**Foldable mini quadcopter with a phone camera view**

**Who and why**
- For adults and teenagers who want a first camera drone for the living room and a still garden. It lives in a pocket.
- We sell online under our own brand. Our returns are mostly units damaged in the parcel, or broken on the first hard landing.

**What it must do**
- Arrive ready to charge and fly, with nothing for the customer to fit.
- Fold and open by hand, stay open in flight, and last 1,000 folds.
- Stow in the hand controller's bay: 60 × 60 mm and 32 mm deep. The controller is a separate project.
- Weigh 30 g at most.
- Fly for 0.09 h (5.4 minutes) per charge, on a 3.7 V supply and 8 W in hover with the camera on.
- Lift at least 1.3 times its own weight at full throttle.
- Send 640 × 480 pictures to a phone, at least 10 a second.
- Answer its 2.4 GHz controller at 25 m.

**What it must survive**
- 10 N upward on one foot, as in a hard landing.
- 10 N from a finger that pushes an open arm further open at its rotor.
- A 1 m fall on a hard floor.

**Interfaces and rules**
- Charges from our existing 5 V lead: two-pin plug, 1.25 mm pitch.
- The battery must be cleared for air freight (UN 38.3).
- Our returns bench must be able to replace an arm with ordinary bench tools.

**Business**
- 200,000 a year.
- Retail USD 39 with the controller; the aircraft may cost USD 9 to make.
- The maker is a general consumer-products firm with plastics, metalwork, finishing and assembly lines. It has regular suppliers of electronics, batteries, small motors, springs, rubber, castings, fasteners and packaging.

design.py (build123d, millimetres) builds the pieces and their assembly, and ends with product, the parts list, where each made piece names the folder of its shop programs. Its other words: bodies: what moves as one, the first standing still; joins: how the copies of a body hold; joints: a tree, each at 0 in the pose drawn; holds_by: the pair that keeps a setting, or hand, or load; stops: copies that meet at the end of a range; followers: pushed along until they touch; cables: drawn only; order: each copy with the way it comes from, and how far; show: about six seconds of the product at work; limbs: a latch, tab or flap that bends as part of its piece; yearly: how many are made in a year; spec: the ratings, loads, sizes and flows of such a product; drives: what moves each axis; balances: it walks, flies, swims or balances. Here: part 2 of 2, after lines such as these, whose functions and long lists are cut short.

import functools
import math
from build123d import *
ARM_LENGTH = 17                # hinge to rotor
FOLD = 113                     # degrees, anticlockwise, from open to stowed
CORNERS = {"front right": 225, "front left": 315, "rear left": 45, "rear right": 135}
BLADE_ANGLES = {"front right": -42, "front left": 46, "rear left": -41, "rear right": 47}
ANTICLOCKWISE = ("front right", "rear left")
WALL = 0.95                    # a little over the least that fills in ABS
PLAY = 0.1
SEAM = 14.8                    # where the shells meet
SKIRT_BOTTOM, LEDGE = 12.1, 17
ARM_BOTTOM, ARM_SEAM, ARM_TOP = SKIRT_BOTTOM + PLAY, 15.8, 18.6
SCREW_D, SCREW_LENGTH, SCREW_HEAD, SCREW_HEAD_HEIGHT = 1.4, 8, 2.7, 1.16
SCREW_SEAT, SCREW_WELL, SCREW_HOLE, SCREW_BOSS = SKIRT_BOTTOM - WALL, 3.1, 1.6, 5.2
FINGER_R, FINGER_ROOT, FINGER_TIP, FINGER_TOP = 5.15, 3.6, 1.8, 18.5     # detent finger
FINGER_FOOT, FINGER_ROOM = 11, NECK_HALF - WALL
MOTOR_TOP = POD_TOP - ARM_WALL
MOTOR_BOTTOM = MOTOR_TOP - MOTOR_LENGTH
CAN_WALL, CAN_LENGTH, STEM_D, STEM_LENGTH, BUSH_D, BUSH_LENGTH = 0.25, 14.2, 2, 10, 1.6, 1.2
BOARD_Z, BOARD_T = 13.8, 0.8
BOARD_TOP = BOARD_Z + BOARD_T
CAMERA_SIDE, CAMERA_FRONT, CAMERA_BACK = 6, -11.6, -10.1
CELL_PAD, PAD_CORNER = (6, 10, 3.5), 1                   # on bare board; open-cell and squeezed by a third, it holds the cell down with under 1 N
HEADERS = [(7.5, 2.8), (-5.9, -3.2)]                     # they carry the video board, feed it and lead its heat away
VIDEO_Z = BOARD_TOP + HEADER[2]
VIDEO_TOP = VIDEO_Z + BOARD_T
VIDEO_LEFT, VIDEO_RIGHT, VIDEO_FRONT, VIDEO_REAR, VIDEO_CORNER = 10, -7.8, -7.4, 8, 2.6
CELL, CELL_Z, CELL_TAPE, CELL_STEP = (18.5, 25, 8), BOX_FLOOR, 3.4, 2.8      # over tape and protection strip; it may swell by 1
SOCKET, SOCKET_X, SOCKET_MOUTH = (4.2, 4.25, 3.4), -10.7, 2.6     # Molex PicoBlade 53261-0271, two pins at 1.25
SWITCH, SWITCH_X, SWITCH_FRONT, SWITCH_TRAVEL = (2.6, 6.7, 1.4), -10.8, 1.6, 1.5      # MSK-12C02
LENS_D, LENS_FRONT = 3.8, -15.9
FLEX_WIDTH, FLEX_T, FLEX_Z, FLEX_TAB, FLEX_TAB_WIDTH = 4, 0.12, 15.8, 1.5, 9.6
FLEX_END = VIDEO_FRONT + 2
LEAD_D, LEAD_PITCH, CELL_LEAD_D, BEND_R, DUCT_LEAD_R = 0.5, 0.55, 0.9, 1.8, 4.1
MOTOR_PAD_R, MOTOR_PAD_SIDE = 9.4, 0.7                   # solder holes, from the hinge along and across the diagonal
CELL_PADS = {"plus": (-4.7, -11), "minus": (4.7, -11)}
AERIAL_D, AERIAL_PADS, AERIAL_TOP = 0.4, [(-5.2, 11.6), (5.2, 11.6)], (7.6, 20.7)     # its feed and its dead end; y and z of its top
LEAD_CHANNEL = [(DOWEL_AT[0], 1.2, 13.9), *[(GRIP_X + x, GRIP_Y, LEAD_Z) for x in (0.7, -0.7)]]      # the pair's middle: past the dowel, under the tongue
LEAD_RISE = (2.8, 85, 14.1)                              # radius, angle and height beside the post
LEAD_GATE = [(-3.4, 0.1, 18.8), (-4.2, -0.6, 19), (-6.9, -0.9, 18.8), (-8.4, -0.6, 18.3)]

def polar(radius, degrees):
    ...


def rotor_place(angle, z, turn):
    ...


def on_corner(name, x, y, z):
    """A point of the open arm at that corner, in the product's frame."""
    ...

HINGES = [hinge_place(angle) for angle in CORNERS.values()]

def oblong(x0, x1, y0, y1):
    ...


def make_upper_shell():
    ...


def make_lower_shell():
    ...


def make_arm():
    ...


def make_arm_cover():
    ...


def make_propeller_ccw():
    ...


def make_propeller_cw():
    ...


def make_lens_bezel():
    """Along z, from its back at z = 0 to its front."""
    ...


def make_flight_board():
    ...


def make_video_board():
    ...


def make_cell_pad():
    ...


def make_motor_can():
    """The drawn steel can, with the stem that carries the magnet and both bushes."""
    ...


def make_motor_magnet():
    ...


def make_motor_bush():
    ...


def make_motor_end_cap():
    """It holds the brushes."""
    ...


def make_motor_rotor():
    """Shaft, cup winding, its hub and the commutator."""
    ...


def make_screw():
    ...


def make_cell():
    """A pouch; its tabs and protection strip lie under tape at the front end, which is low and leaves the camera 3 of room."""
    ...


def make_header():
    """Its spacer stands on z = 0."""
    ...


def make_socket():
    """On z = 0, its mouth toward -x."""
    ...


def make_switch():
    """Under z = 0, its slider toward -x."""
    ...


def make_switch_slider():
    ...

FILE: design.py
def make_camera():
    """Sensor block, lens barrel and flexible strip; its origin is at the body's centre, on the lens axis."""
    low, high, rise_end = FLEX_Z - SEAM, VIDEO_TOP - SEAM, VIDEO_FRONT - 0.2
    with BuildPart() as camera:
        with BuildSketch(Plane.XZ.offset(-CAMERA_BACK)):
            Rectangle(CAMERA_SIDE, CAMERA_SIDE)
        extrude(amount=CAMERA_BACK - CAMERA_FRONT)
        with BuildSketch(Plane.XZ.offset(-CAMERA_FRONT)):
            Circle(LENS_D / 2)
        extrude(amount=CAMERA_FRONT - LENS_FRONT)
        fillet(camera.faces().sort_by(Axis.Y)[0].edges(), 0.4)
        with Locations((0, LENS_FRONT - 0.8, 0)):
            Sphere(1.4, mode=Mode.SUBTRACT)
        with BuildSketch(Plane.YZ):                       # an S in the strip frees the camera from the board
            with BuildLine():
                for lift in (0, FLEX_T):
                    Spline((CAMERA_BACK, low + lift), (rise_end, high + lift), tangents=[(1, 0), (1, 0)])
                Line((CAMERA_BACK, low), (CAMERA_BACK, low + FLEX_T))
                Line((rise_end, high), (rise_end, high + FLEX_T))
            make_face()
        extrude(amount=FLEX_WIDTH / 2, both=True)
        with BuildSketch(Plane.XY.offset(high)):
            Polygon(*oblong(-FLEX_WIDTH / 2, FLEX_WIDTH / 2, rise_end, FLEX_END), align=None)
            Polygon(*oblong(-FLEX_TAB_WIDTH / 2, FLEX_TAB_WIDTH / 2, FLEX_END - FLEX_TAB, FLEX_END), align=None)
        extrude(amount=FLEX_T)
    return camera.part


# ---------------------------------------------------------------- wiring
def arc(centre, radius, start, end, steps):
    """Points along an arc in a plane, both ends included."""
    return [tuple(c + v for c, v in zip(centre, polar(radius, start + (end - start) * k / steps))) for k in range(steps + 1)]


def wire(d, colour, *runs):
    """A cable through runs of (body, points); its way at each point is that of the arc through the point and its neighbours."""
    stations = [(body, Vector(p)) for body, points in runs for p in points]
    chords = [b[1] - a[1] for a, b in zip(stations, stations[1:])]
    ways = [(a / a.length ** 2 + b / b.length ** 2).normalized() for a, b in zip(chords, chords[1:])]
    first, last = (chord.normalized() * 2 * chord.normalized().dot(way) - way for chord, way in ((chords[0], ways[0]), (chords[-1], ways[-1])))
    return {"d": d, "finish": f"{colour} plastic", "through": [[body, [round(v, 3) for v in p], [round(v, 3) for v in way]] for (body, p), way in zip(stations, [first, *ways, last])]}


def motor_lead(name, side, colour):
    """From the end cap up the duct, under the tongue, up through the hollow knuckle, over its rim and down to the board. side: 1 plus, -1 minus.

    As the arm folds, the rise beside the post bows from a helix into a C of nearly the same length: it bends no tighter than R1.5, and slides under 1 over the rim.
    """
    y, duct = side * LEAD_PITCH / 2, ARM_LENGTH - DUCT_LEAD_R
    under_motor = arc((duct + BEND_R, MOTOR_BOTTOM + 1), BEND_R, -35, -180, 5)
    into_arm = arc((duct - BEND_R, ARM_BOTTOM + 0.4), BEND_R, 0, 100, 4)
    pod = [(x, y, z) for x, z in [*under_motor, (duct, MOTOR_BOTTOM + 2), (duct, ARM_BOTTOM - 0.5)]] + [(x, y + (duct - x) / 3, z) for x, z in into_arm]
    channel = [(x, middle + y, z) for x, middle, z in LEAD_CHANNEL]
    rise = [(*polar(LEAD_RISE[0] + y, LEAD_RISE[1]), LEAD_RISE[2])]
    gate = [(x, middle + y, z) for x, middle, z in LEAD_GATE]
    drop = [(-MOTOR_PAD_R, side * MOTOR_PAD_SIDE, z) for z in (VIDEO_Z, BOARD_TOP)]
    return wire(LEAD_D, colour, (f"{name} arm", [on_corner(name, *p) for p in pod + channel + rise]), ("body", [on_corner(name, *p) for p in gate + drop]))


def cell_lead(pole, colour):
    """From under the cell's tape, across its end below the camera, and up to the board."""
    x, y = CELL_PADS[pole]
    way, low, radius = -math.copysign(1, x), CELL_Z + CELL[2] - CELL_STEP, 3.2 * CELL_LEAD_D
    rise = [(x + way * u, y, z) for u, z in [(radius + 1, low)] + arc((radius, low + 0.4 + radius), radius, -110, -180, 2) + [(0, BOARD_Z)]]
    return wire(CELL_LEAD_D, colour, ("body", rise))


def aerial():
    """A quarter wave of solid wire, formed as a hoop across the tail; its far end is soldered in a dead hole, so that it keeps its place."""
    (x, y), (top_y, top_z) = AERIAL_PADS[0], AERIAL_TOP
    half = [(x, y, BOARD_TOP), (x - 0.5, y - 0.3, VIDEO_Z), (x - 1.3, y - 1.6, top_z - 1.5), (x - 0.8, top_y + 0.8, top_z - 0.2), (x / 2, top_y, top_z)]
    return wire(AERIAL_D, "white", ("body", half + [(-x, y, z) for x, y, z in reversed(half)]))


MOTOR = "coreless DC motor 615, 3.7 V 3 W, 0.8 shaft"
SLIDE_SWITCH = "slide switch MSK-12C02, 2.5 mm handle, 50 mA"
WHITE, BLUE = "#f2f2f2 plastic", "#3d9bff plastic"
PROPELLERS = dict(zip(CORNERS, ("Front propeller CCW-1", "Front propeller CW-1", "Rear propeller CCW-1", "Rear propeller CW-1")))
NUMBERED = list(enumerate(CORNERS, 1))


def finger_box(name):
    x, y, _ = on_corner(name, -FINGER_R - WALL / 2 - PLAY, 0, 0)
    half = (FINGER_ROOM - PLAY / 2) / math.sqrt(2)
    return [[x - half, y - half, SKIRT_BOTTOM + PLAY], [x + half, y + half, FINGER_TOP + PLAY]]


def stowed_blades(name):
    """The turn that lays a folded arm's blades along the body's side."""
    return (CORNERS[name] + 45 - BLADE_ANGLES[name] - FOLD) % 180 - 90


def stator(k):
    return [f"Motor can-{k}", f"Motor magnet-{k}", f"Motor bush-{k}", f"Motor bush-{k + 4}", f"Motor end cap-{k}"]


if __name__ == "__main__":
    motors = [rotor_place(angle, MOTOR_TOP, angle) for angle in CORNERS.values()]
    propellers = {name: rotor_place(angle, 0, BLADE_ANGLES[name]) for name, angle in CORNERS.items()}
    can, magnet, bush, end_cap, rotor, screw = make_motor_can(), make_motor_magnet(), make_motor_bush(), make_motor_end_cap(), make_motor_rotor(), make_screw()
    assembly = Compound(children=[
        Location() * make_upper_shell(),  # Upper shell-1
        Location() * make_lower_shell(),  # Lower shell-1
        *[place * make_arm() for place in HINGES],  # Arm
        *[place * make_arm_cover() for place in HINGES],  # Arm cover
        *[place * can for place in motors],  # Motor can
        *[place * magnet for place in motors],  # Motor magnet
        *[place * Location((0, 0, z)) * bush for z in (0, BUSH_LENGTH - STEM_LENGTH) for place in motors],  # Motor bush
        *[place * end_cap for place in motors],  # Motor end cap
        *[place * rotor for place in motors],  # Motor rotor
        propellers["front right"] * make_propeller_ccw(),  # Front propeller CCW-1
        propellers["front left"] * make_propeller_cw(),  # Front propeller CW-1
        propellers["rear left"] * make_propeller_ccw(),  # Rear propeller CCW-1
        propellers["rear right"] * make_propeller_cw(),  # Rear propeller CW-1
        *[place * Location((0, 0, SCREW_SEAT), (180, 0, 0)) * screw for place in HINGES],  # Hinge screw
        Location((0, 0, BOARD_Z)) * make_flight_board(),  # Flight board-1
        Location((SOCKET_X, 0, BOARD_TOP)) * make_socket(),  # Charging socket-1
        Location((SWITCH_X, 0, BOARD_Z)) * make_switch(),  # Power switch-1
        Location((SWITCH_X, SWITCH_TRAVEL / 2, BOARD_Z)) * make_switch_slider(),  # Switch slider-1
        *[Location((x, y, BOARD_TOP)) * make_header() for x, y in HEADERS],  # Board header
        Location((0, 0, VIDEO_Z)) * make_video_board(),  # Video board-1
        Location((0, 0, SEAM)) * make_camera(),  # Camera-1
        Location((0, CAMERA_FRONT, SEAM), (90, 0, 0)) * make_lens_bezel(),  # Lens bezel-1
        Location((0, 0, BOARD_Z - CELL_PAD[2])) * make_cell_pad(),  # Cell pad-1
        Location((0, 0, CELL_Z)) * make_cell(),  # Cell-1
    ])

product = {
    "name": "Foldable pocket quadcopter",
    "yearly": 200000,
    "pieces": {
        "Upper shell": {"folder": "upper_shell", "material": "ABS", "finish": WHITE},
        "Lower shell": {"folder": "lower_shell", "material": "ABS", "finish": WHITE},
        "Arm": {"folder": "arm", "material": "ABS", "finish": WHITE},
        "Arm cover": {"folder": "arm_cover", "material": "ABS", "finish": WHITE},
        "Front propeller CCW": {"folder": "propeller_ccw", "material": "PP", "finish": BLUE},
        "Front propeller CW": {"folder": "propeller_cw", "material": "PP", "finish": BLUE},
        "Rear propeller CCW": {"folder": "propeller_ccw", "material": "PP", "finish": WHITE},
        "Rear propeller CW": {"folder": "propeller_cw", "material": "PP", "finish": WHITE},
        "Lens bezel": {"folder": "lens_bezel", "material": "ABS", "finish": WHITE},
        "Flight board": {"folder": "flight_board", "material": "FR4", "finish": "green plastic"},
        "Video board": {"folder": "video_board", "material": "FR4", "finish": "blue plastic"},
        "Cell pad": {"folder": "cell_pad", "material": "foam", "finish": "black foam"},        # soft polyurethane, 10 kPa
        "Motor can": {"bought": MOTOR, "material": "steel", "finish": "nickel", "grams": 0.65},
        "Motor magnet": {"bought": MOTOR, "material": "steel", "finish": "blackened steel", "grams": 0.7},      # sintered neodymium
        "Motor bush": {"bought": MOTOR, "material": "sintered bronze", "finish": "bronze", "grams": 0.01},
        "Motor end cap": {"bought": MOTOR, "material": "PA6", "finish": "white plastic", "grams": 0.08},
        "Motor rotor": {"bought": MOTOR, "material": "copper", "finish": "copper", "grams": 0.35},      # a copper winding on a steel shaft
        "Hinge screw": {"bought": f"TAPPING {SCREW_D}x{SCREW_LENGTH}", "finish": "nickel"},
        "Charging socket": {"bought": "socket Molex PicoBlade 53261-0271, 2 pins 1.25 mm, 1 A", "material": "PA6", "finish": "#efe8d0 plastic", "grams": 0.08},
        "Board header": {"bought": "pin header 2 x 2, 1.27 mm pitch, 2 mm spacer, 1 A a pin", "material": "brass", "finish": "black plastic", "grams": 0.04},      # brass pins in nylon
        "Power switch": {"bought": SLIDE_SWITCH, "material": "stainless steel 304", "finish": "nickel", "grams": 0.06},
        "Switch slider": {"bought": SLIDE_SWITCH, "material": "PA6", "finish": "#efe8d0 plastic", "grams": 0.01},
        "Camera": {"bought": "camera module GC0308, 0.3 MP, 2.8 V 0.07 W, with lens and flexible strip", "material": "PC", "finish": "black plastic", "grams": 0.2},
        # An 801823 pouch. The protection strip cuts out at 8 A and reads the thermistor itself, so only two leads leave the cell
        "Cell": {"bought": "lithium polymer cell 3.7 V 220 mAh 25C (40C for 2 s), 8 x 18.5 x 25 with protection circuit and thermistor", "finish": "aluminium", "grams": 6},
    },
    "bodies": {
        "body": ["Upper shell-1", "Lower shell-1"],
        **{f"{name} arm": [f"Arm-{k}", f"Arm cover-{k}", *stator(k)] for k, name in NUMBERED},
        **{f"{name} rotor": [f"Motor rotor-{k}", PROPELLERS[name]] for k, name in NUMBERED},
        "slider": ["Switch slider-1"],
    },
    "joins": [
        *[[f"Arm cover-{k}", f"Arm-{k}", how] for k, name in NUMBERED for how in ("press", "snap")],
        *[[f"Motor can-{k}", f"Arm-{k}", "press"] for k, name in NUMBERED],
        *[[PROPELLERS[name], f"Motor rotor-{k}", "press"] for k, name in NUMBERED],
        ["Charging socket-1", "Flight board-1", "solder"], ["Power switch-1", "Flight board-1", "solder"], ["Camera-1", "Video board-1", "solder"],
        *[[f"Board header-{k}", board, "solder"] for k in (1, 2) for board in ("Flight board-1", "Video board-1")],
        # The bezel takes a dab of hot-melt. The pad is self-adhesive on both faces and peels off for repair
        ["Cell pad-1", "Flight board-1", "glue"], ["Cell-1", "Cell pad-1", "glue"], ["Lens bezel-1", "Camera-1", "glue"],
    ],
    "joints": [
        *[{"name": f"{name} fold", "type": "hinge", "on": "body", "moves": f"{name} arm", "at": on_corner(name, 0, 0, ARM_SEAM), "axis": [0, 0, 1], "range": [0, FOLD],
           "holds_by": [f"{name} detent", f"Arm-{k}"]} for k, name in NUMBERED],
        *[{"name": f"{name} spin", "type": "hinge", "on": f"{name} arm", "moves": f"{name} rotor", "at": on_corner(name, ARM_LENGTH, 0, MOTOR_TOP), "axis": [0, 0, 1]} for k, name in NUMBERED],
        {"name": "power", "type": "slide", "on": "body", "moves": "slider", "at": [SWITCH_X - SWITCH_FRONT, 0, BOARD_Z - SWITCH[2] / 2], "axis": [0, -1, 0], "range": [0, SWITCH_TRAVEL],
         "holds_by": ["Power switch-1", "Switch slider-1"]},
    ],
    "stops": [
        *[{"joint": f"{name} fold", "at": at, "between": [f"Arm cover-{k}", "Lower shell-1"]} for k, name in NUMBERED for at in (0, FOLD)],
        *[{"joint": "power", "at": at, "between": ["Switch slider-1", "Power switch-1"]} for at in (0, SWITCH_TRAVEL)],
    ],
    "limbs": [{"name": f"{name} detent", "of": "Lower shell-1",
               "box": finger_box(name),
               "at": on_corner(name, -FINGER_R - WALL / 2, 0, FINGER_FOOT), "axis": [*polar(1, angle - 90), 0], "range": [0, 4.5]} for name, angle in CORNERS.items()],
    # A seated nose presses with 0.8 N and takes up the knuckle's play. An arm leaves its groove at about 15 mN m and slides at 6; a motor's peak torque is 0.9.
    "followers": [{"joint": f"{name} detent", "between": [f"{name} detent", f"Arm-{k}"], "toward": -1} for k, name in NUMBERED],
    # A rotor lifts its 6.4 g at 26,700 rpm and 0.3 mN m; full throttle is 33,000 rpm, 0.45 mN m and 0.9 A, and lifts 1.5 times as much.
    "drives": [{"joint": f"{name} spin", "by": [f"Motor can-{k}", f"Motor rotor-{k}"], "rated": 0.00035, "peak": 0.0009, "speed": 198000} for k, name in NUMBERED],
    "balances": True,              # it flies
    # VBAT, 3.7 V, 2.3 A in hover and 4 A at full throttle: from the cell, by its two leads, to the master transistor Q5 (20 A) and back through a 10 milliohm shunt.
    #   Four blocked rotors would draw 7.2 A; the controller cuts them in 0.1 s. The socket feeds VBAT 0.3 A from 5 V through the charger chip.
    # VSW, 3.7 V, the same current: from Q5, whose gate the power switch works with 0.1 mA, to the flight board's plane. The switch is the stop, and cuts all drives.
    #   Each motor (0.9 A, 1.8 A blocked) hangs by two leads between VSW and its low-side driver Q1 to Q4 (5 A). There are no brakes or encoders.
    #   VSW also feeds the lamps (20 mA), the 3 V regulator and the buck-boost converter (0.2 A, 0.4 A in bursts).
    # +3V0, 30 mA: controller, inertial sensor and radio, which all work down to 2.4 V.
    # +3V3, 0.5 A at most: from the converter, by a header, to the video board's Wi-Fi controller and its +2V8, 25 mA, for the camera by its flexible strip.
    "cables": [
        *[motor_lead(name, side, colour) for name in CORNERS for side, colour in zip((1, -1), ("white", "black") if name in ANTICLOCKWISE else ("red", "blue"))],
        cell_lead("plus", "red"), cell_lead("minus", "black"),
        aerial(),
    ],
    "order": [
        *[{"group": f"{name} arm", "steps": [{"put": [f"Arm-{k}"]}, {"put": [*stator(k), f"Motor rotor-{k}"], "from": [0, 0, -1], "travel": 15},
                                             {"put": [f"Arm cover-{k}"], "from": [0, 0, -1], "travel": 15}]} for k, name in NUMBERED],
        {"group": "camera", "steps": [{"put": ["Camera-1"]}, {"put": ["Lens bezel-1"], "from": [0, -1, 0], "travel": 8}]},
        {"group": "boards", "steps": [
            {"put": ["Flight board-1"]},
            {"put": ["Charging socket-1", "Board header-1", "Board header-2"], "from": [0, 0, 1], "travel": 5},
            {"put": ["Power switch-1", "Switch slider-1"], "from": [0, 0, -1], "travel": 5},
            {"put": ["Video board-1"], "from": [0, 0, 1], "travel": 5},
            {"put": ["@camera"], "from": [0, 0, 1], "travel": 10}]},
        # All goes into the lower shell from above, one thing at a time and in plain view.
        {"put": ["Lower shell-1"]},
        {"put": ["Cell-1"], "from": [0, 0, 1], "travel": 18},
        {"put": ["Cell pad-1"], "from": [0, 0, 1], "travel": 10},
        {"put": ["@boards"], "from": [0, 0, 1], "travel": 10},
        # Each arm goes on open, so that the nose runs in its groove. Its leads are then soldered from above, and the cell's last of all.
        *[{"put": [f"@{name} arm"], "from": [0, 0, 1], "travel": 20} for name in CORNERS],
        {"put": ["Upper shell-1"], "from": [0, 0, 1], "travel": 12},
        {"put": [f"Hinge screw-{k}" for k, name in NUMBERED], "from": [0, 0, -1], "travel": 15},
        {"put": list(PROPELLERS.values()), "from": [0, 0, 1], "travel": 8},
    ],
    "show": [
        {"move": {**{f"{name} fold": FOLD for name in CORNERS}, **{f"{name} spin": stowed_blades(name) for name in CORNERS}}, "seconds": 1.5},
        {"move": {f"{name} fold": 0 for name in CORNERS}, "seconds": 1.5},
        {"move": {"power": SWITCH_TRAVEL}, "seconds": 0.3},
        {"light": True, "seconds": 0.3},
        {"move": {f"{name} spin": 1800 if name in ANTICLOCKWISE else -1800 for name in CORNERS}, "seconds": 3, "steady": True},
    ],
    # The loads last a moment: a hard landing on one foot, at 40 times the weight, and a finger that pushes a pod against its stop.
    "spec": {"grams": 25.5, "size": [None, None, 29], "volts": 3.7, "watts": 8, "run_hours": 0.09,
             "loads": [{"on": "Arm cover-1", "newtons": 10, "way": [0, 0, 1], "at": on_corner("front right", ARM_LENGTH, 0, 0)},
                       {"joint": "front left fold", "newtons": 10}]},
}
